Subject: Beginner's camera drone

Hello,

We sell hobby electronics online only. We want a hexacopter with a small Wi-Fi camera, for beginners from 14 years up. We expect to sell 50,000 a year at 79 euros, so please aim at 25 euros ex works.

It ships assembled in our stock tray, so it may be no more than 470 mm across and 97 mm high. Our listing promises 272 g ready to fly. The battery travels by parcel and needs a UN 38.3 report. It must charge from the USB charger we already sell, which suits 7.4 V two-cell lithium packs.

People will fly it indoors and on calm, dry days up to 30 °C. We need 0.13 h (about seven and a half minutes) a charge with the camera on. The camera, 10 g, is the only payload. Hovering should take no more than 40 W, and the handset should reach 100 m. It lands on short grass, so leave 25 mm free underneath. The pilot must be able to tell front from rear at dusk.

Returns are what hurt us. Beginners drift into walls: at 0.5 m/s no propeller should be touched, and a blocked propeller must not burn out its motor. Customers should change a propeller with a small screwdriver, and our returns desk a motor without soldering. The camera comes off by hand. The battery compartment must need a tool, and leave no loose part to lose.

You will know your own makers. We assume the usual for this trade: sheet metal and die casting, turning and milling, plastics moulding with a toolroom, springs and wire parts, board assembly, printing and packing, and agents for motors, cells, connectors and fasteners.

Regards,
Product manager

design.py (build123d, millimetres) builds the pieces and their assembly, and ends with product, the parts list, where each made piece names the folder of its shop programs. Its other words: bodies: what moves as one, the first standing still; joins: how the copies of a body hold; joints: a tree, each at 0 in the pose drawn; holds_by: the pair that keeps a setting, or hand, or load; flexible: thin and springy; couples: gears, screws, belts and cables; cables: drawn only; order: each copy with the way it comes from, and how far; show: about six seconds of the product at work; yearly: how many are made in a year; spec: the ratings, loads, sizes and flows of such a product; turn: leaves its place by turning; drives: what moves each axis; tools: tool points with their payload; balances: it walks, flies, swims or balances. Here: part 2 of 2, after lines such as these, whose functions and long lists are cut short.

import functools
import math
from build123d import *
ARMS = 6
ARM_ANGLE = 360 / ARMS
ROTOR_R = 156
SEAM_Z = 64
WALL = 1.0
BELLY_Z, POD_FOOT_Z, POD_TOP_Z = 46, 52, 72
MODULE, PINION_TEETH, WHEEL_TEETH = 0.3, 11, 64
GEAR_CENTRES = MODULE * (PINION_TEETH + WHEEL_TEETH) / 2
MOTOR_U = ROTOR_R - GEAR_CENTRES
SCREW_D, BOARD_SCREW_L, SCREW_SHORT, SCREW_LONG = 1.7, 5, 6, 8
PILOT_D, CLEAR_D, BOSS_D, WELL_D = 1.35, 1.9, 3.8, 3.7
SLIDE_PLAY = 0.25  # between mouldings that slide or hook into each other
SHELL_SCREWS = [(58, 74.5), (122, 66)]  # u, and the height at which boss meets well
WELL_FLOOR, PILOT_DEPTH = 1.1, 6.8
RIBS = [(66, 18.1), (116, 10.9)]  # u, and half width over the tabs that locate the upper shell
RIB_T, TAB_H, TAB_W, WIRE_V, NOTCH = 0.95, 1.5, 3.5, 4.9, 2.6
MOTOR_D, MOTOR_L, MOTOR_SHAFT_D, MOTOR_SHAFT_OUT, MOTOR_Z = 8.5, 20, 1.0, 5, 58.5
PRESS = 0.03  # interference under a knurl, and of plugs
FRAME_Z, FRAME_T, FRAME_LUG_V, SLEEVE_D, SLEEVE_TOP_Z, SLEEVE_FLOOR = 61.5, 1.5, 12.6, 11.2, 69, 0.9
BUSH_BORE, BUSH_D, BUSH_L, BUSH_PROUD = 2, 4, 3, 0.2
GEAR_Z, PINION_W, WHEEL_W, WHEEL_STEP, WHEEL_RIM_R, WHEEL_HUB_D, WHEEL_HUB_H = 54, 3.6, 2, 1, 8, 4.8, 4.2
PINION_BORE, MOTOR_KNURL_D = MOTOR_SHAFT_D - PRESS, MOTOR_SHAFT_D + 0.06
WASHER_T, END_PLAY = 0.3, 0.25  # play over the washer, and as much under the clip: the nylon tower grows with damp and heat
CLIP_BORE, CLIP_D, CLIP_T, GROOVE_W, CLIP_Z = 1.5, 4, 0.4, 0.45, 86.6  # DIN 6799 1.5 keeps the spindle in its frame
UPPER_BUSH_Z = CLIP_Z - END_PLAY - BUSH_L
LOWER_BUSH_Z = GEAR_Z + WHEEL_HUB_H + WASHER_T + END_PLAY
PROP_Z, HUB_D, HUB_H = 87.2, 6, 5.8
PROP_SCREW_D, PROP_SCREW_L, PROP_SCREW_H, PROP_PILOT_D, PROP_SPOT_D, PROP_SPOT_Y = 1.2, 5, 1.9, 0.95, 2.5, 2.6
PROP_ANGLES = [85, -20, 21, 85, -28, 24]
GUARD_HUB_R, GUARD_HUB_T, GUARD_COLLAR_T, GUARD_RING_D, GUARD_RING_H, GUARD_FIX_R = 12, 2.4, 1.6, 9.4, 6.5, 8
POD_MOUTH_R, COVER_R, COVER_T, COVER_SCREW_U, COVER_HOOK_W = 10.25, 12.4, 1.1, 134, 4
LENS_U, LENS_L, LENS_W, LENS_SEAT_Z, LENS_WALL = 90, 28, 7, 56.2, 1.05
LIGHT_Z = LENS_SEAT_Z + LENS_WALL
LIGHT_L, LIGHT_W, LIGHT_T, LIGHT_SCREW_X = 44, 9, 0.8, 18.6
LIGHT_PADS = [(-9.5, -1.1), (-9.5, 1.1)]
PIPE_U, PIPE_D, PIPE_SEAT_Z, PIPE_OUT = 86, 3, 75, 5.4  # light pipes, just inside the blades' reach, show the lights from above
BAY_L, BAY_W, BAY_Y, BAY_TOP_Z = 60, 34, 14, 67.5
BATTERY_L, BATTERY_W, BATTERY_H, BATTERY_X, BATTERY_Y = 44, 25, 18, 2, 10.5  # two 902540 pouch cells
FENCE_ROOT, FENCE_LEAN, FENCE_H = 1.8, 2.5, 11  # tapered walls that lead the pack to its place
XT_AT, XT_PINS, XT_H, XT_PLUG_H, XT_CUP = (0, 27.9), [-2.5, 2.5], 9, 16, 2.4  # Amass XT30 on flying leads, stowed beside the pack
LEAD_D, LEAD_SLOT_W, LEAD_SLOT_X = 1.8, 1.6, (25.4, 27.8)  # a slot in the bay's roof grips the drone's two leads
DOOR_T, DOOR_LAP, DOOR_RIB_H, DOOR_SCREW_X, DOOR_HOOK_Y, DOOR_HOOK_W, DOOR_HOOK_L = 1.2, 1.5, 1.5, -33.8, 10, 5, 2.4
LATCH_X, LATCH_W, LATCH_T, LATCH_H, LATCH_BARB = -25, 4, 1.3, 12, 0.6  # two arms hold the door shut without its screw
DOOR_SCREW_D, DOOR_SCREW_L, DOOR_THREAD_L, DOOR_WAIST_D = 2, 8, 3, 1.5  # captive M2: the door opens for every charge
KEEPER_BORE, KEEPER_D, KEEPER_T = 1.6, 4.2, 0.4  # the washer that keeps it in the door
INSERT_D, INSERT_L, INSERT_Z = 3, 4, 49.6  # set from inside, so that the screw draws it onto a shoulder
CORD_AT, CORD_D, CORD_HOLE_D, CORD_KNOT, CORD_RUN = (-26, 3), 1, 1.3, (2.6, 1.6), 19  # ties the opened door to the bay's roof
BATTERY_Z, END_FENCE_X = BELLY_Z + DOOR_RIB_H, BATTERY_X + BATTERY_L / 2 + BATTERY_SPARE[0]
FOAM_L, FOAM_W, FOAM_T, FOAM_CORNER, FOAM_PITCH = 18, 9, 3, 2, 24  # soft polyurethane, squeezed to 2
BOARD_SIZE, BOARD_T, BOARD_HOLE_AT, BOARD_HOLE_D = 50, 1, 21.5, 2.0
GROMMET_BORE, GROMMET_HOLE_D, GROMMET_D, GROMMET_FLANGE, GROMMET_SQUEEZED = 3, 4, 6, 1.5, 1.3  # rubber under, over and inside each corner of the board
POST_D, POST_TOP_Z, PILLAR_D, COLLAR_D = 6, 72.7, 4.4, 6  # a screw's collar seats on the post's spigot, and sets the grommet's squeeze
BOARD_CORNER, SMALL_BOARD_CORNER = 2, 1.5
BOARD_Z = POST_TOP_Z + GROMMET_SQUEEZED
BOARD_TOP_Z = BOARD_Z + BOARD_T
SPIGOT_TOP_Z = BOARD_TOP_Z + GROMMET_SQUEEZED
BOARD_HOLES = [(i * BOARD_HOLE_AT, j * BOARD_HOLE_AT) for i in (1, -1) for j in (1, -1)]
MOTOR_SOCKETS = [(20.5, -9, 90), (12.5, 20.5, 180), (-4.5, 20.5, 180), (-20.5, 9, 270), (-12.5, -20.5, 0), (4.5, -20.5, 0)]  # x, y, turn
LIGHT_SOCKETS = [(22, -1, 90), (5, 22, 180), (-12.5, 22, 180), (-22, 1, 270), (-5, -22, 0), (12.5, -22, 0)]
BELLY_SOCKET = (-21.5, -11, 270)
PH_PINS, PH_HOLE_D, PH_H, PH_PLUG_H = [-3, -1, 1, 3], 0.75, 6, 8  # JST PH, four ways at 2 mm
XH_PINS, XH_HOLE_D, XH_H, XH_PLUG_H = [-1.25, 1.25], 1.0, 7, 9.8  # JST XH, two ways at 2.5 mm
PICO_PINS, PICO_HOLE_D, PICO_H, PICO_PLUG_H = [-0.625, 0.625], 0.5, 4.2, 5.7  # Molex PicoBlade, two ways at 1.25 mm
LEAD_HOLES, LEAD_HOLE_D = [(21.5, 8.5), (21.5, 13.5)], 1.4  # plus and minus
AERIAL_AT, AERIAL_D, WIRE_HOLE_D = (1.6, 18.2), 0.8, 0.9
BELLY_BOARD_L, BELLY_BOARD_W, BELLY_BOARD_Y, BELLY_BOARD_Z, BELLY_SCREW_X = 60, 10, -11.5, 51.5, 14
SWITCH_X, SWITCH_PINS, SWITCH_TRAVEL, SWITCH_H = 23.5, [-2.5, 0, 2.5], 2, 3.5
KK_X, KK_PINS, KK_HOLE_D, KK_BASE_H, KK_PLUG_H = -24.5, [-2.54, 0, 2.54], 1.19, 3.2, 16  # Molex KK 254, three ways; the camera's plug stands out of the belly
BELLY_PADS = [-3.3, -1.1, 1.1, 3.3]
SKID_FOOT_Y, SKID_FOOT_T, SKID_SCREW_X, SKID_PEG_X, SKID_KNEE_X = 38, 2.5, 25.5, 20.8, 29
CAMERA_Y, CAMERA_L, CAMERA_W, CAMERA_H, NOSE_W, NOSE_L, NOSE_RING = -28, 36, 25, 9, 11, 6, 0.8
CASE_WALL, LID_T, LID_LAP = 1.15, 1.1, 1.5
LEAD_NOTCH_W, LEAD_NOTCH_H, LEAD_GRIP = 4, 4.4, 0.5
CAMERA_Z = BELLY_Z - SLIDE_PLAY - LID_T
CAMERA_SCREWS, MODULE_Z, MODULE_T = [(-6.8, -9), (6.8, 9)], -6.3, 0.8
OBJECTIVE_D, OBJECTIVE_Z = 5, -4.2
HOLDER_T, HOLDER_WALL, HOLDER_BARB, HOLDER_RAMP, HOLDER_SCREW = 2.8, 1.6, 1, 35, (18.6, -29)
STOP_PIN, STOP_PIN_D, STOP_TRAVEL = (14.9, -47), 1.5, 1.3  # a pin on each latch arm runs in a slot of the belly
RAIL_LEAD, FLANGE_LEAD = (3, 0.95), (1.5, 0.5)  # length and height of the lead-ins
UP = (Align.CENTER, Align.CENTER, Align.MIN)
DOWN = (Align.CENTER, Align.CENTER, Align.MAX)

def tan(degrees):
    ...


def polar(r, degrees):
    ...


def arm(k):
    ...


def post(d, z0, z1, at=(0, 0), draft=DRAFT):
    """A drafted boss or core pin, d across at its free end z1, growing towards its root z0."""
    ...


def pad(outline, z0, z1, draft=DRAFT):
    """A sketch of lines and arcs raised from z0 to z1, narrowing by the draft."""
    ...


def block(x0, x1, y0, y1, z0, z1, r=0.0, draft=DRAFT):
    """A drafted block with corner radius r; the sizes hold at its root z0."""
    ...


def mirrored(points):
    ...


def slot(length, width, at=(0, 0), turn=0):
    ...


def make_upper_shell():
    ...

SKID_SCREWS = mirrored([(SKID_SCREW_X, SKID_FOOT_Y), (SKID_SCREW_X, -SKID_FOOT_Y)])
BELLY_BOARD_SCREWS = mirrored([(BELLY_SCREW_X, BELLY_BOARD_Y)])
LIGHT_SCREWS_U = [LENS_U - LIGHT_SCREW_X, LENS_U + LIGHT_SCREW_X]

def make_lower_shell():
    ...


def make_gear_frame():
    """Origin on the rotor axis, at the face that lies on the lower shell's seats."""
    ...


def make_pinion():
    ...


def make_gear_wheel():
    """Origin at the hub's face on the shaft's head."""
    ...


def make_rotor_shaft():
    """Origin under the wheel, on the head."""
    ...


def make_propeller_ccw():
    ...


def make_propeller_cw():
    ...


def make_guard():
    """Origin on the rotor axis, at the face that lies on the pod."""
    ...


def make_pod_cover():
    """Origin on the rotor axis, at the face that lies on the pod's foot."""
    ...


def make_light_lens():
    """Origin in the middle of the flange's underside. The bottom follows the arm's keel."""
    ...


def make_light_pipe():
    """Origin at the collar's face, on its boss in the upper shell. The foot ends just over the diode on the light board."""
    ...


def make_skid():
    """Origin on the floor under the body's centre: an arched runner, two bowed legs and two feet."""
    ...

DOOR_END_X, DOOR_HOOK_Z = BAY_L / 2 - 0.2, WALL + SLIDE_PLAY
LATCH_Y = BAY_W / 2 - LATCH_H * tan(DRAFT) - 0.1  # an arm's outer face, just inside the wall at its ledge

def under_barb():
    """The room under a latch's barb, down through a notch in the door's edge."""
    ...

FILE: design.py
def make_battery_door():
    """Origin under the bay's middle, on the belly. Two hooks go over the bay's edge; the other end swings up, clicks in and is screwed."""
    half = BAY_W / 2 + DOOR_LAP
    with BuildPart(mode=Mode.PRIVATE) as latch:
        with BuildSketch(Plane.YZ.offset(LATCH_X)):
            root, tip, crest = LATCH_Y - 0.15, LATCH_Y + 0.1 + LATCH_BARB, LATCH_H + LATCH_BARB + 0.5
            Polygon((root - LATCH_T, 0), (tip, 0), (tip, crest), (LATCH_Y - 0.3, crest + 2), (LATCH_Y - 1, crest + 2), align=None)
        extrude(amount=LATCH_W, both=True)
        add(block(LATCH_X - LATCH_W / 2, LATCH_X + LATCH_W / 2, 0, half, 0, crest + 3, draft=0.6), mode=Mode.INTERSECT)
    with BuildPart() as door:
        add([block(-BAY_L / 2 - DOOR_LAP, DOOR_END_X, -half, half, 0, -DOOR_T, 2.5, 3), block(DOOR_SCREW_X - 4, 0, -6, 6, 0, -DOOR_T, 3, 3)])
        for y in (-BAY_W / 2 + 0.8, -8, 2, XT_AT[1] - BAY_Y - 1.4, BAY_W / 2 - 0.8):  # the outer ribs locate it, the inner ones carry the battery and its plug
            add(block(BATTERY_X - BATTERY_L / 2, BATTERY_X + BATTERY_L / 2, y - 0.5, y + 0.5, 0, DOOR_RIB_H))
        for s in (1, -1):
            with BuildSketch(Plane.XZ.offset(s * DOOR_HOOK_Y)):
                x, top = DOOR_END_X, DOOR_HOOK_Z + DOOR_T
                Polygon((x - 1.6, 0), (x, 0), (x, DOOR_HOOK_Z), (x + DOOR_HOOK_L, DOOR_HOOK_Z), (x + DOOR_HOOK_L - 0.1, top), (x - 1.4, top), align=None)
            extrude(amount=DOOR_HOOK_W / 2, both=True)
        add([latch.part, latch.part.mirror(Plane.XZ)])
        add(under_barb(), mode=Mode.SUBTRACT)
        add(pad(slot(16, 1.3, (LATCH_X, 0), 90), -DOOR_T, -DOOR_T - 4))  # fin to pull it open by
        add([post(DOOR_SCREW_D + 0.4, -DOOR_T, 0, (DOOR_SCREW_X, 0), 0), post(CORD_HOLE_D, -DOOR_T, 0, (CORD_AT[0], CORD_AT[1] - BAY_Y), 0)], mode=Mode.SUBTRACT)
    return door.part


def make_battery_pad():
    with BuildPart() as foam:
        with BuildSketch():
            RectangleRounded(FOAM_L, FOAM_W, FOAM_CORNER)
        extrude(amount=FOAM_T)
    return foam.part


NOSE_Y = -CAMERA_L / 2 - NOSE_L


def camera_body(less, top):
    """The camera's box and nose, moved in by less."""
    w, n, end = CAMERA_W / 2 - less, NOSE_W / 2 - less, CAMERA_L / 2 - less
    box = block(-w, w, -end, end, top, less - CAMERA_H, 2.5 - less)
    box = box.fillet(1.6 - less, box.edges().group_by(Axis.Z)[0])
    return box.fuse(block(-n, n, NOSE_Y + less, 0, top, less - CAMERA_H))


def objective_axis():
    return Plane((0, 0, OBJECTIVE_Z), x_dir=(1, 0, 0), z_dir=(0, -1, 0))


def lead_notch():
    return block(-LEAD_NOTCH_W / 2, LEAD_NOTCH_W / 2, CAMERA_L / 2 - 2, CAMERA_L / 2 + 1, 0, -LEAD_NOTCH_H, draft=3)


def make_camera_case():
    with BuildPart() as case:
        add(camera_body(0, 0))
        add(objective_axis() * post(OBJECTIVE_D + 2.4, -NOSE_Y - 0.5, -NOSE_Y + NOSE_RING, draft=3))
        add(camera_body(CASE_WALL, 0), mode=Mode.SUBTRACT)
        add(objective_axis() * post(OBJECTIVE_D + 0.2, -NOSE_Y - 2, -NOSE_Y + 2, draft=0), mode=Mode.SUBTRACT)
        for at in CAMERA_SCREWS:
            add(post(WELL_D + 2 * CASE_WALL, -CAMERA_H + CASE_WALL / 2, MODULE_Z, at))
            add([post(WELL_D, -CAMERA_H, MODULE_Z - CASE_WALL, at), post(CLEAR_D, -CAMERA_H, 0, at, 0)], mode=Mode.SUBTRACT)
        add(lead_notch(), mode=Mode.SUBTRACT)
    return case.part


def flange_leads():
    """Chamfers under the rear ends of the lid's flanges."""
    (long, high), end = FLANGE_LEAD, CAMERA_L / 2
    side = Face(Wire.make_polygon([(CAMERA_W / 2, y, z) for y, z in ((end - long, 0), (end + long, 0), (end + long, 2 * high))]))
    wedge = Solid.extrude(side, (LID_LAP + 1, 0, 0))
    return [wedge, wedge.mirror(Plane.YZ)]


def make_camera_lid():
    """Its overhang at the sides is the flange that slides in the holder."""
    w = CAMERA_W / 2 + LID_LAP
    with BuildPart() as lid:
        add([block(-w, w, -CAMERA_L / 2, CAMERA_L / 2, 0, LID_T), block(-NOSE_W / 2, NOSE_W / 2, NOSE_Y, 0, 0, LID_T)])
        add(flange_leads(), mode=Mode.SUBTRACT)
        inside = CAMERA_W / 2 - CASE_WALL - 0.15
        add([block(s * (inside - 1.2), s * inside, -12, 12, 0, -1.2, draft=3) for s in (1, -1)])  # lips that locate it
        half = LEAD_NOTCH_W / 2 - SLIDE_PLAY
        add(block(-half, half, CAMERA_L / 2 - 1.6, CAMERA_L / 2 - 0.1, 0, LEAD_GRIP - LEAD_NOTCH_H, draft=3))  # tongue that grips the lead in the case's notch
        for at in CAMERA_SCREWS:
            add(post(BOSS_D, 0, MODULE_Z + MODULE_T, at))
            add(post(PILOT_D, MODULE_Z + MODULE_T, -0.2, at, 0), mode=Mode.SUBTRACT)
    return lid.part


HOLDER_BACK_Y = CAMERA_Y + CAMERA_L / 2 + SLIDE_PLAY


def make_camera_holder():
    """Origin on the belly under the body's centre: two rails, a back stop, and two spring arms, whose barbs are ramped both ways: a pull frees the camera."""
    x0 = CAMERA_W / 2 + LID_LAP + SLIDE_PLAY
    x1, front = x0 + HOLDER_WALL, CAMERA_Y - CAMERA_L / 2 + 0.2
    crest = front - HOLDER_BARB / tan(HOLDER_RAMP)
    with BuildPart() as holder:
        with BuildSketch(Plane.XY.offset(-HOLDER_T)) as plan:
            Polygon((0, HOLDER_BACK_Y), (x0, HOLDER_BACK_Y), (x0, front), (x0 - HOLDER_BARB, crest), (x0 - HOLDER_BARB, crest - 0.4), (x0 + 0.5, crest - 3), (x1, crest - 3),
                    (x1, HOLDER_BACK_Y + HOLDER_WALL), (0, HOLDER_BACK_Y + HOLDER_WALL), align=None)
            with Locations(HOLDER_SCREW):
                Circle(2.6)
                with Locations(((x0 - HOLDER_SCREW[0]) / 2, 0)):
                    Rectangle(HOLDER_SCREW[0] - x0, 5.2)
                Circle(CLEAR_D / 2, mode=Mode.SUBTRACT)
            mirror(about=Plane.YZ)
        extrude(amount=HOLDER_T, dir=(0, 0, 1))
        (long, high), start, top = RAIL_LEAD, HOLDER_SCREW[1] - 2.6, CAMERA_Z - BELLY_Z
        for x in (CAMERA_W / 2 + SLIDE_PLAY, -x0):
            with BuildSketch(Plane.YZ.offset(x)):
                Polygon((start, -HOLDER_T), (HOLDER_BACK_Y, -HOLDER_T), (HOLDER_BACK_Y, top), (start + long, top), (start, top - high), align=None)
            extrude(amount=LID_LAP)
        add([post(STOP_PIN_D - 0.1, 0, WALL + 0.4, at, 2) for at in mirrored([STOP_PIN])])
    return holder.part


# ---------------------------------------------------------------- bare boards

def turned(x, y, turn, along):
    """Where a socket's pin lies on its board."""
    dx, dy = polar(along, turn)
    return x + dx, y + dy


def bare_board(length, width, thick, corner, holes):
    with BuildPart() as board:
        with BuildSketch():
            RectangleRounded(length, width, corner)
            for d, places in holes:
                with Locations(*places):
                    Circle(d / 2, mode=Mode.SUBTRACT)
        extrude(amount=thick)
    return board.part


def make_flight_board():
    rows = [(XH_HOLE_D, MOTOR_SOCKETS, XH_PINS), (PICO_HOLE_D, LIGHT_SOCKETS, PICO_PINS), (PH_HOLE_D, [BELLY_SOCKET], PH_PINS)]
    pins = [(d, [turned(*socket, p) for socket in sockets for p in row]) for d, sockets, row in rows]
    return bare_board(BOARD_SIZE, BOARD_SIZE, BOARD_T, BOARD_CORNER, [(GROMMET_HOLE_D, BOARD_HOLES), *pins, (LEAD_HOLE_D, LEAD_HOLES), (WIRE_HOLE_D, [AERIAL_AT])])


def make_belly_board():
    return bare_board(BELLY_BOARD_L, BELLY_BOARD_W, BOARD_T, SMALL_BOARD_CORNER, [(BOARD_HOLE_D, mirrored([(BELLY_SCREW_X, 0)])), (KK_HOLE_D, [(KK_X + p, 0) for p in KK_PINS]),
                                                                 (WIRE_HOLE_D, [(SWITCH_X + p, 0) for p in SWITCH_PINS] + [(p, 0) for p in BELLY_PADS])])


def make_light_board():
    return bare_board(LIGHT_L, LIGHT_W, LIGHT_T, SMALL_BOARD_CORNER, [(BOARD_HOLE_D, mirrored([(LIGHT_SCREW_X, 0)])), (WIRE_HOLE_D, LIGHT_PADS)])


# ---------------------------------------------------------------- bought parts

def make_screw(d, length, pointed=True, collar=0):
    """Pan-head screw with a cross recess: pointed for plastics, else ISO 7045."""
    head, tip, tip_l = (0.95 * d, 0.1 * d, 0.8 * d) if pointed else (d, 0.38 * d, 0.12 * d)
    with BuildPart() as screw:
        Cylinder(head, 0.83 * d, align=UP)
        fillet(screw.edges().sort_by(Axis.Z)[-1], 0.35 * d)
        if collar:
            Cylinder(collar / 2, 0.5, align=UP)
        Cylinder(d / 2, length - tip_l, align=DOWN)
        add(Solid.make_cone(tip, d / 2, tip_l, Plane.XY.offset(-length)))
        with Locations((0, 0, 0.83 * d)):
            Box(d, 0.22 * d, 0.5 * d, align=DOWN, mode=Mode.SUBTRACT)
            Box(0.22 * d, d, 0.5 * d, align=DOWN, mode=Mode.SUBTRACT)
    return screw.part


def make_captive_screw():
    with BuildPart() as screw:
        add(make_screw(DOOR_SCREW_D, DOOR_SCREW_L, pointed=False))
        with BuildSketch():
            Circle(DOOR_SCREW_D)
            Circle(DOOR_WAIST_D / 2, mode=Mode.SUBTRACT)
        extrude(amount=DOOR_THREAD_L - DOOR_SCREW_L, mode=Mode.SUBTRACT)
    return screw.part


def make_clip():
    """An E-clip, open towards +x."""
    with BuildPart() as clip:
        with BuildSketch():
            Circle(CLIP_D / 2)
            Circle(CLIP_BORE / 2, mode=Mode.SUBTRACT)
            Polygon((0, -0.64), (0.5, -0.64), (CLIP_D / 2, -1.1), (CLIP_D / 2, 1.1), (0.5, 0.64), (0, 0.64), align=None, mode=Mode.SUBTRACT)
        extrude(amount=CLIP_T)
    return clip.part


def make_motor_can():
    with BuildPart() as can:
        Cylinder(MOTOR_D / 2, MOTOR_L, align=DOWN)
        fillet(can.edges().group_by(Axis.Z)[-1], 0.4)
        Cylinder(1.5, 0.5, align=UP)  # nose of the front bearing
        with Locations((0, 0, -MOTOR_L)):
            Cylinder(MOTOR_D / 2 - 0.5, 0.8, mode=Mode.SUBTRACT)
        with Locations((0, 0, 0.5)):
            Hole(MOTOR_SHAFT_D / 2 + 0.03, MOTOR_L - 1.5)
    return can.part


def make_motor_shaft():
    with BuildPart() as shaft:
        with Locations((0, 0, MOTOR_SHAFT_OUT)):
            Cylinder(MOTOR_SHAFT_D / 2, MOTOR_SHAFT_OUT + MOTOR_L - 3, align=DOWN)
        chamfer(shaft.edges().group_by(Axis.Z)[-1], 0.1)
        with BuildSketch(Plane.XY.offset(MOTOR_Z - GEAR_Z - PINION_W + 0.5)):  # straight knurl under the pinion
            with PolarLocations(MOTOR_KNURL_D / 2 - 0.08, 10):
                RegularPolygon(0.08, 4)
        extrude(amount=PINION_W - 1)
    return shaft.part


def make_insert():
    with BuildPart() as insert:
        Cylinder(INSERT_D / 2, INSERT_L, align=DOWN)
        Cylinder(DOOR_SCREW_D / 2, INSERT_L, align=DOWN, mode=Mode.SUBTRACT)
    return insert.part


def make_ring(bore, d, high, edge=0.0):
    with BuildPart() as ring:
        Cylinder(d / 2, high, align=UP)
        Cylinder(bore / 2, high, align=UP, mode=Mode.SUBTRACT)
        if edge:
            chamfer(ring.edges().filter_by(GeomType.CIRCLE), edge)
    return ring.part


def make_door_cord():
    """Origin under the door. The cord lies folded above the pack's leads; its two knots are drawn as plain discs."""
    low, high, roof = 14.7, 19.2, BAY_TOP_Z + WALL - BELLY_Z + DOOR_T
    knot_d, knot_h = CORD_KNOT
    with BuildPart() as cord:
        with BuildLine(Plane.YZ) as fold:
            Line((0, -0.5), (0, low - 2))
            TangentArc((0, low - 2), (2, low), tangent=(0, 1))
            Line((2, low), (CORD_RUN, low))
            TangentArc((CORD_RUN, low), (CORD_RUN, high), tangent=(1, 0))
            Line((CORD_RUN, high), (2, high))
            TangentArc((2, high), (0, high + 2), tangent=(-1, 0))
            Line((0, high + 2), (0, roof + 0.5))
        with BuildSketch(Plane.XY.offset(-0.5)):
            Circle(CORD_D / 2)
        sweep(path=fold.line)
        Cylinder(knot_d / 2, knot_h, align=DOWN)
        with Locations((0, 0, roof)):
            Cylinder(knot_d / 2, knot_h, align=UP)
    return cord.part


def make_isolator():
    """A grommet; the board lies on z = 0."""
    with BuildPart() as grommet:
        with Locations((0, 0, -GROMMET_FLANGE), (0, 0, BOARD_T)):
            Cylinder(GROMMET_D / 2, GROMMET_FLANGE, align=UP)
        fillet(grommet.edges().filter_by(GeomType.CIRCLE), 0.5)
        Cylinder(GROMMET_HOLE_D / 2, BOARD_T, align=UP)
        Cylinder(GROMMET_BORE / 2, 4 * GROMMET_FLANGE, mode=Mode.SUBTRACT)
    return grommet.part


def make_socket(length, width, high, pins, pin_d):
    """A keyed shroud on z = 0 with its pins through the board, or its solder cups."""
    with BuildPart() as socket:
        Box(length, width, high, align=UP)
        with Locations((0, 0, high)):
            Box(length - 1, width - 1, 0.75 * high, align=DOWN, mode=Mode.SUBTRACT)
            with Locations((0, width / 2)):
                Box(0.3 * length, 1.2, 0.75 * high, align=DOWN, mode=Mode.SUBTRACT)
        with Locations(*[(p, 0) for p in pins]):
            Cylinder(pin_d / 2, 2.4, align=DOWN)
    return socket.part


def make_plug(length, width, high, top, cups=()):
    """The plug of that socket, in the socket's coordinates."""
    with BuildPart() as plug:
        with Locations((0, 0, 0.25 * high)):
            Box(length - 1 + PRESS, width - 1 + PRESS, 0.75 * high, align=UP)
            with Locations((0, width / 2 - 0.3)):
                Box(0.3 * length - 0.2, 0.6, 0.75 * high, align=UP)
        with Locations((0, 0, high)):
            Box(length, width, top - high, align=UP)
        for x in cups:
            add(post(LEAD_D, top, top + XT_CUP, (x, 0), 0))
    return plug.part


def make_camera_socket():
    """A header with a wall that keys the plug and locks it by friction."""
    with BuildPart() as header:
        Box(7.6, 5.8, KK_BASE_H, align=UP)
        with Locations((0, -2.4)):
            Box(5.1, 1, 11.7, align=UP)
        with Locations(*[(x, 0, -2.4) for x in KK_PINS]):
            Cylinder(0.4, 13.2, align=UP)
    return header.part


def make_camera_plug():
    with BuildPart() as plug:
        with Locations((0, 0.5, KK_BASE_H)):
            Box(8.1, 4.8, KK_PLUG_H - KK_BASE_H, align=UP)
        with Locations(*[(x, -2.3, KK_BASE_H) for x in (-3.3, 3.3)]):  # keys
            Box(1, 0.8, 6, align=UP)
        with Locations(*[(x, 0, KK_BASE_H) for x in KK_PINS]):
            Cylinder((0.8 - PRESS) / 2, 9, align=UP, mode=Mode.SUBTRACT)
    return plug.part


def make_battery():
    with BuildPart() as pack:
        Box(BATTERY_L, BATTERY_W, BATTERY_H, align=UP)
        fillet(pack.edges(), 1.5)
    return pack.part


def make_aerial():
    """A quarter wave of insulated wire, bent over under the dome."""
    with BuildPart() as aerial:
        with BuildLine(Plane.XZ) as way:
            FilletPolyline((0, -1.6), (0, 11), (21, 11), radius=3)
        with BuildSketch(Plane.XY.offset(-1.6)):
            Circle(AERIAL_D / 2)
        sweep(path=way.line)
    return aerial.part


def make_switch_body():
    with BuildPart() as body:
        Box(8.1, 3.3, SWITCH_H, align=UP)
        with Locations((0, 0, 0.8)):
            Box(8.5, 3.7, SWITCH_H - 0.8, align=UP)
        with Locations((0, 0, SWITCH_H)):
            Box(2.2 + SWITCH_TRAVEL, 1.7, 2, mode=Mode.SUBTRACT)
        with Locations(*[(x, 0, -1.2) for x in SWITCH_PINS]):
            Box(0.6, 0.4, 4)
    return body.part


def make_switch_lever():
    with BuildPart() as lever:
        with Locations((-SWITCH_TRAVEL / 2, 0, SWITCH_H - 0.95)):
            Box(2, 1.5, 5.95, align=UP)
    return lever.part


def make_camera_module():
    """Board with Wi-Fi shield, sensor block and objective, in the camera's coordinates."""
    with BuildPart() as module:
        with BuildSketch(Plane.XY.offset(MODULE_Z)):
            with Locations((0, -1)):
                RectangleRounded(21, 29, 1)
            with Locations(*CAMERA_SCREWS):
                Circle(CLEAR_D / 2, mode=Mode.SUBTRACT)
        extrude(amount=MODULE_T)
        with Locations((-2.5, 3, MODULE_Z + MODULE_T)):
            Box(13, 14, 2, align=UP)
        with Locations((0, -16, OBJECTIVE_Z)):
            Box(7, 6, 6)
        add(objective_axis() * post(OBJECTIVE_D, 18, -NOSE_Y + 0.4, draft=0))
        add(objective_axis() * post(2, -NOSE_Y + 0.4, -NOSE_Y - 0.2, draft=50), mode=Mode.SUBTRACT)
    return module.part


# ---------------------------------------------------------------- places

EACH = range(ARMS)
FLIP = Rot(180, 0, 0)
PH, XH, XT, PICO = (9.9, 4.5, PH_H), (7.4, 5.8, XH_H), (10.2, 5.2, XT_H), (4.3, 3.2, PICO_H)


def on_pod(k, z, u=0, v=0):
    return arm(k) * Pos(ROTOR_R + u, v, z)


def on_rotor(k, z):
    """Turned with the propeller. A clockwise propeller is the mirror image of the other, with its screw on the same side."""
    return on_pod(k, z) * Rot(0, 0, PROP_ANGLES[k] - k * ARM_ANGLE)


def on_board(x, y, turn):
    return Pos(x, y, BOARD_TOP_Z) * Rot(0, 0, turn)


XT_PLACE = Pos(*XT_AT, BATTERY_Z + XT[0] / 2) * Rot(0, -90, 0)
KK_PLACE = Pos(KK_X, BELLY_BOARD_Y, BELLY_BOARD_Z) * FLIP
FOAM_PLACES = [*[Pos(BATTERY_X + s * FOAM_PITCH / 2, BATTERY_Y, BAY_TOP_Z - FOAM_T) for s in (1, -1)],
               Pos(END_FENCE_X, BATTERY_Y, BAY_TOP_Z) * Rot(0, -90 - FENCE_LEAN, 0) * Pos(-FENCE_H / 2 - 0.5, 0)]
SWITCH_PLACE = Pos(SWITCH_X, BELLY_BOARD_Y, BELLY_BOARD_Z) * FLIP
CAMERA_PLACE = Pos(0, CAMERA_Y, CAMERA_Z)

if __name__ == "__main__":
    ccw, cw, skid = make_propeller_ccw(), make_propeller_cw(), make_skid()
    frame, pinion, wheel, shaft = make_gear_frame(), make_pinion(), make_gear_wheel(), make_rotor_shaft()
    guard, cover, lens, pipe, light = make_guard(), make_pod_cover(), make_light_lens(), make_light_pipe(), make_light_board()
    can, motor_shaft, clip, isolator, foam = make_motor_can(), make_motor_shaft(), make_clip(), make_isolator(), make_battery_pad()
    bush, washer = make_ring(BUSH_BORE, BUSH_D, BUSH_L, 0.15), make_ring(2.2, 5, WASHER_T)
    short, long, tiny = make_screw(SCREW_D, SCREW_SHORT), make_screw(SCREW_D, SCREW_LONG), make_screw(PROP_SCREW_D, PROP_SCREW_L)
    stub, collared = make_screw(SCREW_D, BOARD_SCREW_L), make_screw(SCREW_D, SCREW_SHORT, collar=COLLAR_D)
    xh_socket, xh_plug = make_socket(*XH, XH_PINS, 0.8), make_plug(*XH, XH_PLUG_H)
    pico_socket, pico_plug = make_socket(*PICO, PICO_PINS, 0.4), make_plug(*PICO, PICO_PLUG_H)
    assembly = Compound(children=[
        Location() * make_lower_shell(),  # Lower shell-1
        Location() * make_upper_shell(),  # Upper shell-1
        *[on_pod(k, FRAME_Z) * frame for k in EACH],  # Gear frame
        *[on_pod(k, LOWER_BUSH_Z) * bush for k in EACH],  # Bush
        *[on_pod(k, UPPER_BUSH_Z) * bush for k in EACH],  # Bush
        *[on_pod(k, MOTOR_Z, -GEAR_CENTRES) * FLIP * can for k in EACH[::2]],  # Motor CCW
        *[on_pod(k, MOTOR_Z, -GEAR_CENTRES) * FLIP * can for k in EACH[1::2]],  # Motor CW
        *[on_pod(k, MOTOR_Z, -GEAR_CENTRES) * FLIP * motor_shaft for k in EACH[::2]],  # Motor shaft CCW
        *[on_pod(k, MOTOR_Z, -GEAR_CENTRES) * FLIP * motor_shaft for k in EACH[1::2]],  # Motor shaft CW
        *[on_pod(k, GEAR_Z, -GEAR_CENTRES) * Rot(0, 0, 180) * pinion for k in EACH],  # Pinion
        *[on_pod(k, GEAR_Z) * wheel for k in EACH],  # Gear wheel
        *[on_rotor(k, GEAR_Z) * shaft for k in EACH],  # Rotor shaft
        *[on_pod(k, GEAR_Z + WHEEL_HUB_H) * washer for k in EACH],  # Thrust washer
        *[on_pod(k, CLIP_Z) * Rot(0, 0, 180) * clip for k in EACH],  # Shaft clip
        *[on_rotor(k, PROP_Z) * ccw for k in (0, 2)],  # Black propeller CCW
        *[on_rotor(k, PROP_Z) * cw for k in (1, 3)],  # Black propeller CW
        on_rotor(4, PROP_Z) * ccw,  # Orange propeller CCW-1
        on_rotor(5, PROP_Z) * cw,  # Orange propeller CW-1
        *[on_rotor(k, PROP_Z + PROP_SCREW_H) * Pos(0, PROP_SPOT_Y) * Rot(-90, 0, 0) * tiny for k in EACH],  # Propeller screw
        *[on_pod(k, POD_TOP_Z) * guard for k in EACH],  # Guard
        *[on_pod(k, POD_FOOT_Z) * cover for k in EACH],  # Pod cover
        *[arm(k) * Pos(LENS_U, 0, LENS_SEAT_Z) * lens for k in (0, 3, 4, 5)],  # Blue lens
        *[arm(k) * Pos(LENS_U, 0, LENS_SEAT_Z) * lens for k in (1, 2)],  # Red lens
        *[arm(k) * Pos(PIPE_U, 0, PIPE_SEAT_Z) * pipe for k in (0, 3, 4, 5)],  # Blue light pipe
        *[arm(k) * Pos(PIPE_U, 0, PIPE_SEAT_Z) * pipe for k in (1, 2)],  # Red light pipe
        *[arm(k) * Pos(LENS_U, 0, LIGHT_Z + LIGHT_T) * FLIP * light for k in EACH],  # Light board
        Pos(0, 0, BOARD_Z) * make_flight_board(),  # Flight board-1
        *[Pos(*at, BOARD_Z) * isolator for at in BOARD_HOLES],  # Board isolator
        *[on_board(*at) * xh_socket for at in MOTOR_SOCKETS],  # Motor socket
        *[on_board(*at) * xh_plug for at in MOTOR_SOCKETS],  # Motor plug
        *[on_board(*at) * pico_socket for at in LIGHT_SOCKETS],  # Light socket
        *[on_board(*at) * pico_plug for at in LIGHT_SOCKETS],  # Light plug
        on_board(*BELLY_SOCKET) * make_socket(*PH, PH_PINS, 0.6),  # Harness socket-1
        on_board(*BELLY_SOCKET) * make_plug(*PH, PH_PLUG_H),  # Harness plug-1
        on_board(*AERIAL_AT, -100) * make_aerial(),  # Aerial-1
        XT_PLACE * make_socket(*XT, XT_PINS, LEAD_D),  # Battery socket-1
        XT_PLACE * make_plug(*XT, XT_PLUG_H, XT_PINS),  # Battery plug-1
        Pos(0, BELLY_BOARD_Y, BELLY_BOARD_Z + BOARD_T) * FLIP * make_belly_board(),  # Belly board-1
        SWITCH_PLACE * make_switch_body(),  # Power switch-1
        SWITCH_PLACE * make_switch_lever(),  # Power switch lever-1
        KK_PLACE * make_camera_socket(),  # Camera socket-1
        KK_PLACE * make_camera_plug(),  # Camera plug-1
        Pos(BATTERY_X, BATTERY_Y, BATTERY_Z) * make_battery(),  # Battery-1
        *[place * Rot(0, 0, 90) * foam for place in FOAM_PLACES],  # Battery pad
        Pos(0, BAY_Y, BELLY_Z) * make_battery_door(),  # Battery door-1
        *[Rot(0, 0, turn) * skid for turn in (0, 180)],  # Skid
        Pos(0, 0, BELLY_Z) * make_camera_holder(),  # Camera holder-1
        CAMERA_PLACE * make_camera_case(),  # Camera case-1
        CAMERA_PLACE * make_camera_lid(),  # Camera lid-1
        CAMERA_PLACE * make_camera_module(),  # Camera module-1
        *[arm(k) * Pos(u, 0, z - WELL_FLOOR) * FLIP * short for u, z in SHELL_SCREWS for k in EACH],  # Shell screw
        *[on_pod(k, FRAME_Z + FRAME_T, 0, s * FRAME_LUG_V) * short for s in (1, -1) for k in EACH],  # Frame screw
        *[on_pod(k, POD_TOP_Z + GUARD_HUB_T, GUARD_FIX_R) * long for k in EACH],  # Guard screw
        *[arm(k) * Pos(COVER_SCREW_U, 0, POD_FOOT_Z - COVER_T) * FLIP * short for k in EACH],  # Cover screw
        *[arm(k) * Pos(u, 0, LIGHT_Z + LIGHT_T) * stub for u in LIGHT_SCREWS_U for k in EACH],  # Light screw
        *[Pos(*at, SPIGOT_TOP_Z) * collared for at in BOARD_HOLES],  # Collar screw
        *[Pos(*at, BELLY_BOARD_Z + BOARD_T) * stub for at in BELLY_BOARD_SCREWS],  # Board screw
        *[Pos(*at, BELLY_Z - SKID_FOOT_T) * FLIP * long for at in SKID_SCREWS],  # Skid screw
        *[Pos(*at, BELLY_Z - HOLDER_T) * FLIP * long for at in mirrored([HOLDER_SCREW])],  # Holder screw
        *[CAMERA_PLACE * Pos(*at, MODULE_Z - CASE_WALL) * FLIP * short for at in CAMERA_SCREWS],  # Camera screw
        Pos(DOOR_SCREW_X, BAY_Y, INSERT_Z + INSERT_L) * make_insert(),  # Door insert-1
        Pos(DOOR_SCREW_X, BAY_Y, BELLY_Z - DOOR_T) * FLIP * make_captive_screw(),  # Door screw-1
        Pos(DOOR_SCREW_X, BAY_Y, BELLY_Z) * make_ring(KEEPER_BORE, KEEPER_D, KEEPER_T),  # Door washer-1
        Pos(*CORD_AT, BELLY_Z - DOOR_T) * make_door_cord(),  # Door cord-1
    ])


# ---------------------------------------------------------------- product

PROPS = ["Black propeller CCW-1", "Black propeller CW-1", "Black propeller CCW-2", "Black propeller CW-2", "Orange propeller CCW-1", "Orange propeller CW-1"]
LENSES = ["Blue lens-1", "Red lens-1", "Red lens-2", "Blue lens-2", "Blue lens-3", "Blue lens-4"]
LIGHT_PIPES = [name.replace("lens", "light pipe") for name in LENSES]
HANDS = [f"{('CCW', 'CW')[k % 2]}-{k // 2 + 1}" for k in EACH]  # of the motors: seen from its shaft's end, each turns as its propeller does from above
NUMBERS = range(1, ARMS + 1)
ABOVE, BELOW = [0, 0, 1], [0, 0, -1]


def copies(name, count=ARMS):
    return [f"{name}-{n}" for n in range(1, count + 1)]


def point(place, *xyz):
    return [round(c, 2) for c in (place * Pos(*xyz)).position]


def way(place, *xyz):
    return [round(c, 4) for c in (place * Pos(*xyz)).position - place.position]


def wire(d, finish, points, start, end):
    through = [["frame", p] for p in points]
    through[0].append(start)
    through[-1].append(end)
    return {"d": d, "finish": finish, "through": through}

def arm_wires(k):
    """Motor pair and light pair of one arm: each out of its own plug, through the notches of the ribs, past the screw bosses."""
    place, wires = arm(k), []
    (inner_rib, _), (outer_rib, _) = RIBS
    notch_z, motor_end = SEAM_Z - NOTCH / 2, MOTOR_Z + MOTOR_L

    def to_rib(socket, pin, high, v):
        out = [point(on_board(*socket), pin, y, high + z) for y, z in ((0, 0), (-1.2, 3.2), (-5.5, 4))]
        return out + [point(place, 42, v, BOARD_TOP_Z + 4), point(place, 56, v * 1.1, 66), point(place, inner_rib, v, notch_z)]

    for pin, side, finish in zip(XH_PINS, (-0.45, 0.45), ("red pvc", "blue pvc") if k % 2 else ("white pvc", "black pvc")):
        v = side - WIRE_V
        run = [(92, v, notch_z), (outer_rib, v, notch_z), (125, v, notch_z + 0.3), (134, v / 3 + side, 66.2), (138.2, side, 70.5), (138.6, side, 74),
               (138.7, side, motor_end - 1.4), (139.3, side, motor_end + 0.3), (140.9, side, motor_end + 1), (MOTOR_U - 1.6, side, motor_end + 0.8), (MOTOR_U + 1, side, motor_end)]
        wires.append(wire(0.8, finish, to_rib(MOTOR_SOCKETS[k], pin, XH_PLUG_H, v) + [point(place, *p) for p in run], ABOVE, way(place, 0.94, 0, -0.34)))
    for pin, side, (x, y), finish in zip(PICO_PINS, (-0.45, 0.45), LIGHT_PADS, ("yellow pvc", "black pvc")):
        v = side + WIRE_V
        run = [(73, (v + y) / 2 + 0.5, notch_z - 0.3), (LENS_U + x - 1.6, y, LIGHT_Z + 4.6), (LENS_U + x, y, LIGHT_Z + LIGHT_T)]
        wires.append(wire(0.8, finish, to_rib(LIGHT_SOCKETS[k], pin, PICO_PLUG_H, v) + [point(place, *p) for p in run], ABOVE, BELOW))
    return wires


def belly_wires():
    """Switch pair, camera supply and shutter line, from the belly board round the flight board's edge to their plug."""
    plug, wires = on_board(*BELLY_SOCKET), []
    for x, pin, finish in zip(BELLY_PADS, PH_PINS, ("green pvc", "black pvc", "red pvc", "white pvc")):
        end = point(plug, pin, 0, PH_PLUG_H)
        _, y, top = end
        run = [[x, BELLY_BOARD_Y, BELLY_BOARD_Z + BOARD_T], [x - 2, (BELLY_BOARD_Y + y) / 2, 59], [-14, y, 63], [-27, y, BOARD_Z - 5], [-31, y, BOARD_Z + 3],
               [-29.5, y, top + 1.5], [-25.5, y, top + 4], [-22.4, y, top + 2.6], end]
        wires.append(wire(0.8, finish, run, ABOVE, BELOW))
    return wires


def battery_wires():
    """The pack's leads turn round its end to the plug. The drone's lie along the bay, and let the pair hang 14 to 30 under the belly to be parted."""
    wires, bend = [], 3 * LEAD_D
    end_x, y = BATTERY_X - BATTERY_L / 2, XT_AT[1]
    for pin, slot_x, (hole_x, hole_y), finish in zip(XT_PINS, LEAD_SLOT_X[::-1], LEAD_HOLES, ("red silicone", "black silicone")):
        plug, socket = point(XT_PLACE, pin, 0, XT_PLUG_H + XT_CUP), point(XT_PLACE, pin, 0, -XT_CUP)
        z, out_y = plug[2], BATTERY_Y + 3.4
        turn = [(end_x - 1 + dx, (out_y + bend if angle > 180 else y - bend) + dy) for angle in (270, 225, 181, 135, 90) for dx, dy in [polar(bend, angle)]]
        wires.append(wire(LEAD_D, finish, [[end_x, out_y, z], *[[round(a, 2), round(b, 2), z] for a, b in turn], plug], [-1, 0, 0], [1, 0, 0]))
        rise = [[round(slot_x - bend + dx, 2), y, round(z + bend + dz, 2)] for dx, dz in (polar(bend, angle) for angle in (-90, -45, 0))]
        r = (y - hole_y) / 2
        arch = [[round(slot_x + (hole_x - slot_x) * angle / 180, 2), round(y - r + dy, 2), round(BOARD_TOP_Z + 3 + dz, 2)] for angle in (0, 45, 90, 135, 180) for dy, dz in [polar(r, angle)]]
        wires.append(wire(LEAD_D, finish, [socket, *rise, [slot_x, y, BAY_TOP_Z], [slot_x, y, BAY_TOP_Z + 4], *arch, [hole_x, hole_y, BOARD_TOP_Z]], [1, 0, 0], BELOW))
    return wires


def camera_wires():
    wires = []
    for pin, finish in zip(KK_PINS, ("red pvc", "black pvc", "white pvc")):
        x, z, end = -pin / 3, CAMERA_Z - LEAD_NOTCH_H + LEAD_GRIP / 2, point(KK_PLACE, pin, 0, KK_PLUG_H)
        run = [point(CAMERA_PLACE, x, 12.5, MODULE_Z + MODULE_T), [x, CAMERA_Y + 15, z], [x, CAMERA_Y + CAMERA_L / 2 - 0.7, z], [x, CAMERA_Y + CAMERA_L / 2 + 0.6, z], [x - 2.5, x - 6.8, z - 0.6],
               [-11, x - 6.8, z - 5], [end[0] + 5, x - 8.5, end[2] - 4.4], [end[0] + 1, BELLY_BOARD_Y + 0.6, end[2] - 3.4], end]
        wires.append(wire(0.6, finish, [[round(c, 2) for c in p] for p in run], [0, 0.6, 0.8], ABOVE))
    return wires


def put(names, origin, travel):
    return {"put": [names] if isinstance(names, str) else names, "from": origin, "travel": travel}


def drive_steps(k):
    n, hand = k + 1, HANDS[k]
    return [
        {"group": f"motor {n}", "steps": [{"put": [f"Motor {hand}", f"Motor shaft {hand}"]}, put(f"Pinion-{n}", BELOW, 8)]},
        {"group": f"spindle {n}", "steps": [{"put": [f"Rotor shaft-{n}"]}, put(f"Gear wheel-{n}", ABOVE, 42), put(f"Thrust washer-{n}", ABOVE, 40)]},
        {"group": f"drive {n}", "steps": [{"put": [f"Gear frame-{n}"]}, put(f"Bush-{n}", BELOW, 8), put(f"Bush-{n + ARMS}", ABOVE, 8), put(f"@motor {n}", ABOVE, 36), put(f"@spindle {n}", BELOW, 42),
                                          put(f"Shaft clip-{n}", way(arm(k), 1, 0, 0), 6)]},
        put(f"@drive {n}", ABOVE, 30),
    ]


def outer_steps(k):
    n, place = k + 1, arm(k)
    hook = {"at": point(place, ROTOR_R + COVER_R, 0, POD_FOOT_Z), "axis": way(place, 0, 1, 0), "angle": -3.8}
    return [
        {"put": [f"Pod cover-{n}"], "turn": hook, "path": [way(place, -1.5, 0, -0.1), [0, 0, -12]]},
        put(f"Guard-{n}", ABOVE, 25), put(f"Guard screw-{n}", ABOVE, 12),
        put(PROPS[k], ABOVE, 12), put(f"Propeller screw-{n}", way(on_rotor(k, 0), 0, 1, 0), 7),
    ]


def moulded(folder, material, finish="black plastic"):
    return {"folder": folder, "material": material, "finish": finish}


def spin(turns):
    """Neighbouring rotors turn against each other; turns: how far each one goes."""
    return {f"rotor {k + 1}": (-1) ** k * 360 * t for k, t in enumerate(turns)}


BOARD_SOCKETS, BOARD_PLUGS = (copies(f"Motor {half}") + copies(f"Light {half}") + [f"Harness {half}-1"] for half in ("socket", "plug"))
BOARD_SCREW, SHORT_SCREW, LONG_SCREW = ({"bought": f"TAPPING {SCREW_D}x{length}"} for length in (BOARD_SCREW_L, SCREW_SHORT, SCREW_LONG))
MOTORS = {hand: f"coreless motor 8.5 x 20, {turns}, knurled shaft 1, 7.4 V, 2.4 A, 11000 rpm/V, 0.67 ohm, {leads} leads 180 with plug"
          for hand, turns, leads in (("CCW", "anticlockwise", "white and black"), ("CW", "clockwise", "red and blue"))}
SWITCH = "slide switch SPDT, 8.5 x 3.7, 2 mm travel, lever 5"

product = {
    "name": "Hexacopter camera drone",
    "yearly": 50000,
    "pieces": {
        "Lower shell": moulded("lower_shell", "ABS"),
        "Upper shell": moulded("upper_shell", "ABS"),
        "Gear frame": moulded("gear_frame", "PA6"),
        "Pinion": moulded("pinion", "PA6", "white plastic"),
        "Gear wheel": moulded("gear_wheel", "acetal (POM)", "white plastic"),
        "Rotor shaft": {"folder": "rotor_shaft", "material": "stainless steel 304", "finish": "stainless steel"},
        "Black propeller CCW": moulded("propeller_ccw", "PP"),
        "Black propeller CW": moulded("propeller_cw", "PP"),
        "Orange propeller CCW": moulded("propeller_ccw", "PP", "#f88c08 plastic"),
        "Orange propeller CW": moulded("propeller_cw", "PP", "#f88c08 plastic"),
        "Guard": moulded("guard", "PP"),
        "Pod cover": moulded("pod_cover", "ABS"),
        "Blue lens": moulded("light_lens", "PC", "clear blue"),
        "Red lens": moulded("light_lens", "PC", "clear red"),
        "Blue light pipe": moulded("light_pipe", "PC", "clear blue"),
        "Red light pipe": moulded("light_pipe", "PC", "clear red"),
        "Skid": moulded("skid", "PP"),
        "Battery door": moulded("battery_door", "ABS"),
        "Battery pad": {"folder": "battery_pad", "material": "foam", "finish": "dark grey foam"},
        "Camera holder": moulded("camera_holder", "ABS"),
        "Camera case": moulded("camera_case", "ABS"),
        "Camera lid": moulded("camera_lid", "ABS"),
        "Flight board": {"folder": "flight_board", "material": "FR4", "finish": "green"},
        "Belly board": {"folder": "belly_board", "material": "FR4", "finish": "green"},
        "Light board": {"folder": "light_board", "material": "FR4", "finish": "white"},
        **{f"Motor {hand}": {"bought": name, "material": "steel, nickel plated", "finish": "nickel", "grams": 5.47} for hand, name in MOTORS.items()},
        **{f"Motor shaft {hand}": {"bought": name, "material": "stainless steel", "finish": "steel", "grams": 0.18} for hand, name in MOTORS.items()},
        "Shaft clip": {"bought": f"DIN6799 {CLIP_BORE}"},
        "Bush": {"bought": "sintered bronze bush 2 x 4 x 3", "material": "sintered bronze", "finish": "bronze", "grams": 0.19},
        "Thrust washer": {"bought": "ISO7089 M2", "material": "stainless steel", "finish": "stainless steel"},  # carries the lift on the lower bush's oiled face
        "Board isolator": {"bought": "soft-mount grommet for flight boards, bore 3, for a 4 mm hole, 40 Shore A", "material": "silicone", "finish": "blue silicone", "grams": 0.08},
        "Motor socket": {"bought": "JST XH socket B2B-XH-A, 2 ways, 3 A", "material": "PA6", "finish": "white plastic", "grams": 0.25},
        "Motor plug": {"bought": "JST XH plug XHP-2, 2 ways, 3 A", "material": "PA6", "finish": "white plastic", "grams": 0.2},
        "Light socket": {"bought": "Molex PicoBlade socket 53047, 2 ways, 1 A", "material": "PA6", "finish": "white plastic", "grams": 0.07},
        "Light plug": {"bought": "Molex PicoBlade plug 51021, 2 ways, 1 A", "material": "PA6", "finish": "white plastic", "grams": 0.05},
        "Harness socket": {"bought": "JST PH socket B4B-PH-K, 4 ways, 2 A", "material": "PA6", "finish": "white plastic", "grams": 0.2},
        "Harness plug": {"bought": "JST PH plug PHR-4, 4 ways, 2 A", "material": "PA6", "finish": "white plastic", "grams": 0.2},
        "Battery socket": {"bought": "XT30U-M socket for leads, 2 ways, 15 A", "material": "PA6", "finish": "yellow plastic", "grams": 0.8},
        "Battery plug": {"bought": "XT30U-F plug, 2 ways, 15 A", "material": "PA6", "finish": "yellow plastic", "grams": 0.9},
        "Camera socket": {"bought": "Molex KK 254 socket 6410 with friction lock, 3 ways, 4 A", "material": "PA6", "finish": "white plastic", "grams": 0.35},
        "Camera plug": {"bought": "Molex KK 254 plug 2695, 3 ways, 4 A", "material": "PA6", "finish": "white plastic", "grams": 0.45},
        "Aerial": {"bought": "wire aerial 2.4 GHz, 31 mm", "material": "copper", "finish": "white plastic", "grams": 0.06},
        "Power switch": {"bought": SWITCH, "material": "zinc steel", "finish": "zinc steel", "grams": 0.3},
        "Power switch lever": {"bought": SWITCH, "material": "pom", "finish": "black plastic", "grams": 0.03},
        "Battery": {"bought": "lithium polymer pack 2S, 7.4 V, 750 mAh, 25 C, with protection and balancing board and thermistor", "material": "foil pouch, lithium polymer", "finish": "silver foil", "grams": 40},
        "Camera module": {"bought": "Wi-Fi camera module 640 x 480, 30 fps, with lens, 5 to 9 V, 1 W", "material": "FR4", "finish": "black plastic", "grams": 4},
        "Propeller screw": {"bought": f"TAPPING {PROP_SCREW_D}x{PROP_SCREW_L}"},
        "Collar screw": {"bought": f"washer-head screw for plastics {SCREW_D} x {SCREW_SHORT}, collar {COLLAR_D}", "material": "zinc steel", "finish": "zinc steel", "grams": 0.2,
                         "threads": [{"male": True, "d": SCREW_D, "pitch": -0.6, "from": [0, 0, 0], "to": [0, 0, -SCREW_SHORT]}]},
        "Door insert": {"bought": f"INSERT M{DOOR_SCREW_D}x{INSERT_L}"},
        "Door screw": {"bought": f"captive pan-head screw M{DOOR_SCREW_D} x {DOOR_SCREW_L}, thread {DOOR_THREAD_L} long", "material": "zinc steel", "finish": "zinc steel", "grams": 0.25,
                       "threads": [{"male": True, "d": DOOR_SCREW_D, "pitch": 0.4, "from": [0, 0, DOOR_THREAD_L - DOOR_SCREW_L], "to": [0, 0, -DOOR_SCREW_L]}]},
        "Door cord": {"bought": f"braided nylon cord {CORD_D} mm, 90 long, knotted at both ends", "material": "PA6", "finish": "black plastic", "grams": 0.1, "flexible": True},
        "Door washer": {"bought": f"nylon retaining washer for a captive M{DOOR_SCREW_D} screw", "material": "PA6", "finish": "white plastic", "grams": 0.01, "flexible": True},
        **{name: BOARD_SCREW for name in ("Light screw", "Board screw")},
        **{name: SHORT_SCREW for name in ("Shell screw", "Frame screw", "Cover screw", "Camera screw")},
        **{name: LONG_SCREW for name in ("Guard screw", "Skid screw", "Holder screw")},
    },
    "bodies": {
        "frame": ["Lower shell-1"],
        **{f"rotor {n}": [f"Rotor shaft-{n}", f"Gear wheel-{n}", f"Thrust washer-{n}", f"Shaft clip-{n}", PROPS[n - 1], f"Propeller screw-{n}"] for n in NUMBERS},
        **{f"armature {n}": [f"Motor shaft {hand}", f"Pinion-{n}"] for n, hand in zip(NUMBERS, HANDS)},
        "switch lever": ["Power switch lever-1"],
    },
    "joins": [
        # Bushes and motors sit on crush ribs, pinions and wheels on knurls.
        *[[a, b, "press"] for n, hand in zip(NUMBERS, HANDS) for a, b in (
            (f"Bush-{n}", f"Gear frame-{n}"), (f"Bush-{n + ARMS}", f"Gear frame-{n}"), (f"Motor {hand}", f"Gear frame-{n}"), (f"Pinion-{n}", f"Motor shaft {hand}"), (f"Gear wheel-{n}", f"Rotor shaft-{n}"))],
        *[[socket, "Flight board-1", "solder"] for socket in BOARD_SOCKETS + ["Aerial-1"]],
        ["Power switch-1", "Belly board-1", "solder"], ["Camera socket-1", "Belly board-1", "solder"],
        # Plugs hold by their spring contacts and friction locks, and pull out by hand
        *[[plug, socket, "press"] for plug, socket in zip(BOARD_PLUGS, BOARD_SOCKETS)],
        ["Battery plug-1", "Battery socket-1", "press"], ["Camera plug-1", "Camera socket-1", "press"],
        ["Door insert-1", "Lower shell-1", "press"],  # pressed in hot; it is drawn at the size of its hole, without the knurls that stand 0.2 proud and melt in
        *[[foam, "Lower shell-1", "glue"] for foam in copies("Battery pad", len(FOAM_PLACES))],
        ["Camera lid-1", "Camera holder-1", "snap"], ["Battery door-1", "Lower shell-1", "snap"],
        *[[pipe, "Upper shell-1", "press"] for pipe in LIGHT_PIPES],  # on crush ribs too
        ["Door cord-1", "Lower shell-1", "glue"],  # a drop on its upper knot
    ],
    "joints": [
        *[{"name": f"rotor {k + 1}", "type": "hinge", "on": "frame", "moves": f"rotor {k + 1}", "at": point(on_pod(k, UPPER_BUSH_Z), 0, 0, 0), "axis": ABOVE} for k in EACH],
        *[{"name": f"motor {k + 1}", "type": "hinge", "on": "frame", "moves": f"armature {k + 1}", "at": point(on_pod(k, MOTOR_Z), -GEAR_CENTRES, 0, 0), "axis": ABOVE} for k in EACH],
        {"name": "power", "type": "slide", "on": "frame", "moves": "switch lever", "at": point(SWITCH_PLACE, 0, 0, SWITCH_H), "axis": [1, 0, 0], "range": [0, SWITCH_TRAVEL],
         "holds_by": ["Power switch lever-1", "Power switch-1"]},  # by the switch's own detent
    ],
    "couples": [{"follows": f"motor {n}", "drive": f"rotor {n}", "ratio": -WHEEL_TEETH / PINION_TEETH, "between": [f"Pinion-{n}", f"Gear wheel-{n}"]} for n in NUMBERS],
    # A motor gives 0.87 mN m an ampere above its idle 0.18 A; through 64:11, greased, at 92 %, that is 10 mN m at the propeller at the board's limit of 2.4 A.
    # Hover takes 51 g a rotor: 6300 rpm, 5.2 mN m, 1.3 A and 4.3 V at the motor.
    # With all six at full throttle, 0.1 ohm in pack, fuse and switch, 0.14 ohm a channel and warm windings, a pack at 7.4 V gives 7900 rpm and 80 g a rotor, and at 7.0 V 74 g.
    # In hover a motor loses 2 W; in the rotor's wash through its cap it sheds 1 W for each 27 K, and reaches about 84 C on a 30 C day.
    "drives": [{"joint": f"rotor {n}", "by": [f"Motor {hand}", f"Motor shaft {hand}"], "rated": 0.0055, "peak": 0.01, "speed": 7800 * 6, "brake": False} for n, hand in zip(NUMBERS, HANDS)],
    "tools": [{"on": "Camera holder-1", "at": [0, CAMERA_Y, CAMERA_Z], "payload_kg": 0.01}],
    "balances": True,  # it flies
    # Rail VBAT, 7.4 V from the battery, 5.4 A in hover and 14.7 A at most: XT30 pair, two leads to J9, 15 A fuse F1, high-side switch Q7 and Q8.
    # Rail VMOT, 7.4 V behind that switch: motors, lights, camera and the regulator.
    # Rail +3V3, 40 mA from regulator U4: controller U1, inertial sensor U2 on I2C, radio U3 with its aerial.
    # Motor n: MOSFET Qn with flyback diode Dn, shunt R3n read by U1, 3 A socket Jn, the motor pair of arm n. Plus is on the red or white lead.
    # A blocked motor would draw 9 A: U1 holds each channel to 2.4 A, and stops all six when one stays at that limit at under half duty for 0.3 s.
    # Light n, 10 mA: one diode under its board and one on top, 5 mA each through its own resistor; MOSFET Q9 for all six, socket J1n, the light pair of arm n.
    # Power switch: pins 1 and 2 of J7, the belly wires. Open, it turns Q7 and Q8 off, which cuts every drive.
    # Camera, 140 mA: fuse F2 and the shutter line, pins 3 and 4 of J7, the belly board and the three camera wires.
    "cables": [*[w for k in EACH for w in arm_wires(k)], *belly_wires(), *battery_wires(), *camera_wires()],
    "order": [
        {"put": ["Lower shell-1"]}, put("Door insert-1", ABOVE, 30), put("Door cord-1", BELOW, 30),  # its upper knot is tied now, its lower one once the door is threaded on
        put(LENSES, ABOVE, 30), put(copies("Light board"), ABOVE, 25), put(copies("Light screw", 2 * ARMS), ABOVE, 25),
        {"group": "belly board", "steps": [{"put": ["Belly board-1"]}, put(["Power switch-1", "Power switch lever-1"], BELOW, 8), put("Camera socket-1", BELOW, 8)]},
        put("@belly board", ABOVE, 35), put(copies("Board screw", 2), ABOVE, 30),
        *[step for k in EACH for step in drive_steps(k)],
        put(copies("Frame screw", 2 * ARMS), ABOVE, 35),
        {"group": "flight board", "steps": [{"put": ["Flight board-1"]}, put(BOARD_SOCKETS, ABOVE, 8), put("Aerial-1", ABOVE, 8), put(copies("Board isolator", 4), ABOVE, 8)]},
        put("@flight board", ABOVE, 25), put(copies("Collar screw", 4), ABOVE, 20), put(BOARD_PLUGS, ABOVE, 15),
        {"group": "upper shell", "steps": [{"put": ["Upper shell-1"]}, put(LIGHT_PIPES, BELOW, 25)]},
        put("@upper shell", ABOVE, 40), put(copies("Shell screw", 2 * ARMS), BELOW, 35),
        *[step for k in EACH for step in outer_steps(k)],
        put(copies("Cover screw"), BELOW, 12),
        put("Camera holder-1", BELOW, 10), put(copies("Holder screw", 2), BELOW, 12),
        put(copies("Skid", 2), BELOW, 10), put(copies("Skid screw", 4), BELOW, 10),
        {"group": "battery plugs", "steps": [{"put": ["Battery socket-1"]}, put("Battery plug-1", [-1, 0, 0], 10)]},
        put(copies("Battery pad", len(FOAM_PLACES)), BELOW, 25), put("@battery plugs", BELOW, 25), put("Battery-1", BELOW, 25), put("Door washer-1", BELOW, 5),
        {"put": ["Battery door-1"], "turn": {"at": [DOOR_END_X, BAY_Y, BELLY_Z], "axis": [0, 1, 0], "angle": -16}, "path": [[-2.2, 0, 0], [0, 0, -10]]}, put("Door screw-1", BELOW, 12),
        {"group": "camera", "steps": [{"put": ["Camera case-1"]}, {"put": ["Camera module-1"], "path": [[0, 2, 0], [0, 0, 12]]}, put("Camera lid-1", ABOVE, 10), put(copies("Camera screw", 2), BELOW, 10)]},
        put("@camera", [0, -1, 0], 50), put("Camera plug-1", BELOW, 10),
    ],
    "show": [
        {"move": {"power": SWITCH_TRAVEL}, "seconds": 0.4},
        {"light": True, "seconds": 0.3},
        {"move": spin([1] * ARMS), "seconds": 1.2},
        {"move": spin([5] * ARMS), "seconds": 1.5, "steady": True},
        {"move": spin([9, 10, 10, 9, 8, 8]), "seconds": 1.4, "steady": True},
        {"move": spin([14, 13, 15, 12, 13, 11]), "seconds": 1.4, "steady": True},
    ],
    "spec": {"grams": 272, "size": [470, None, 97], "volts": 7.4, "watts": 40, "run_hours": 0.13},
}
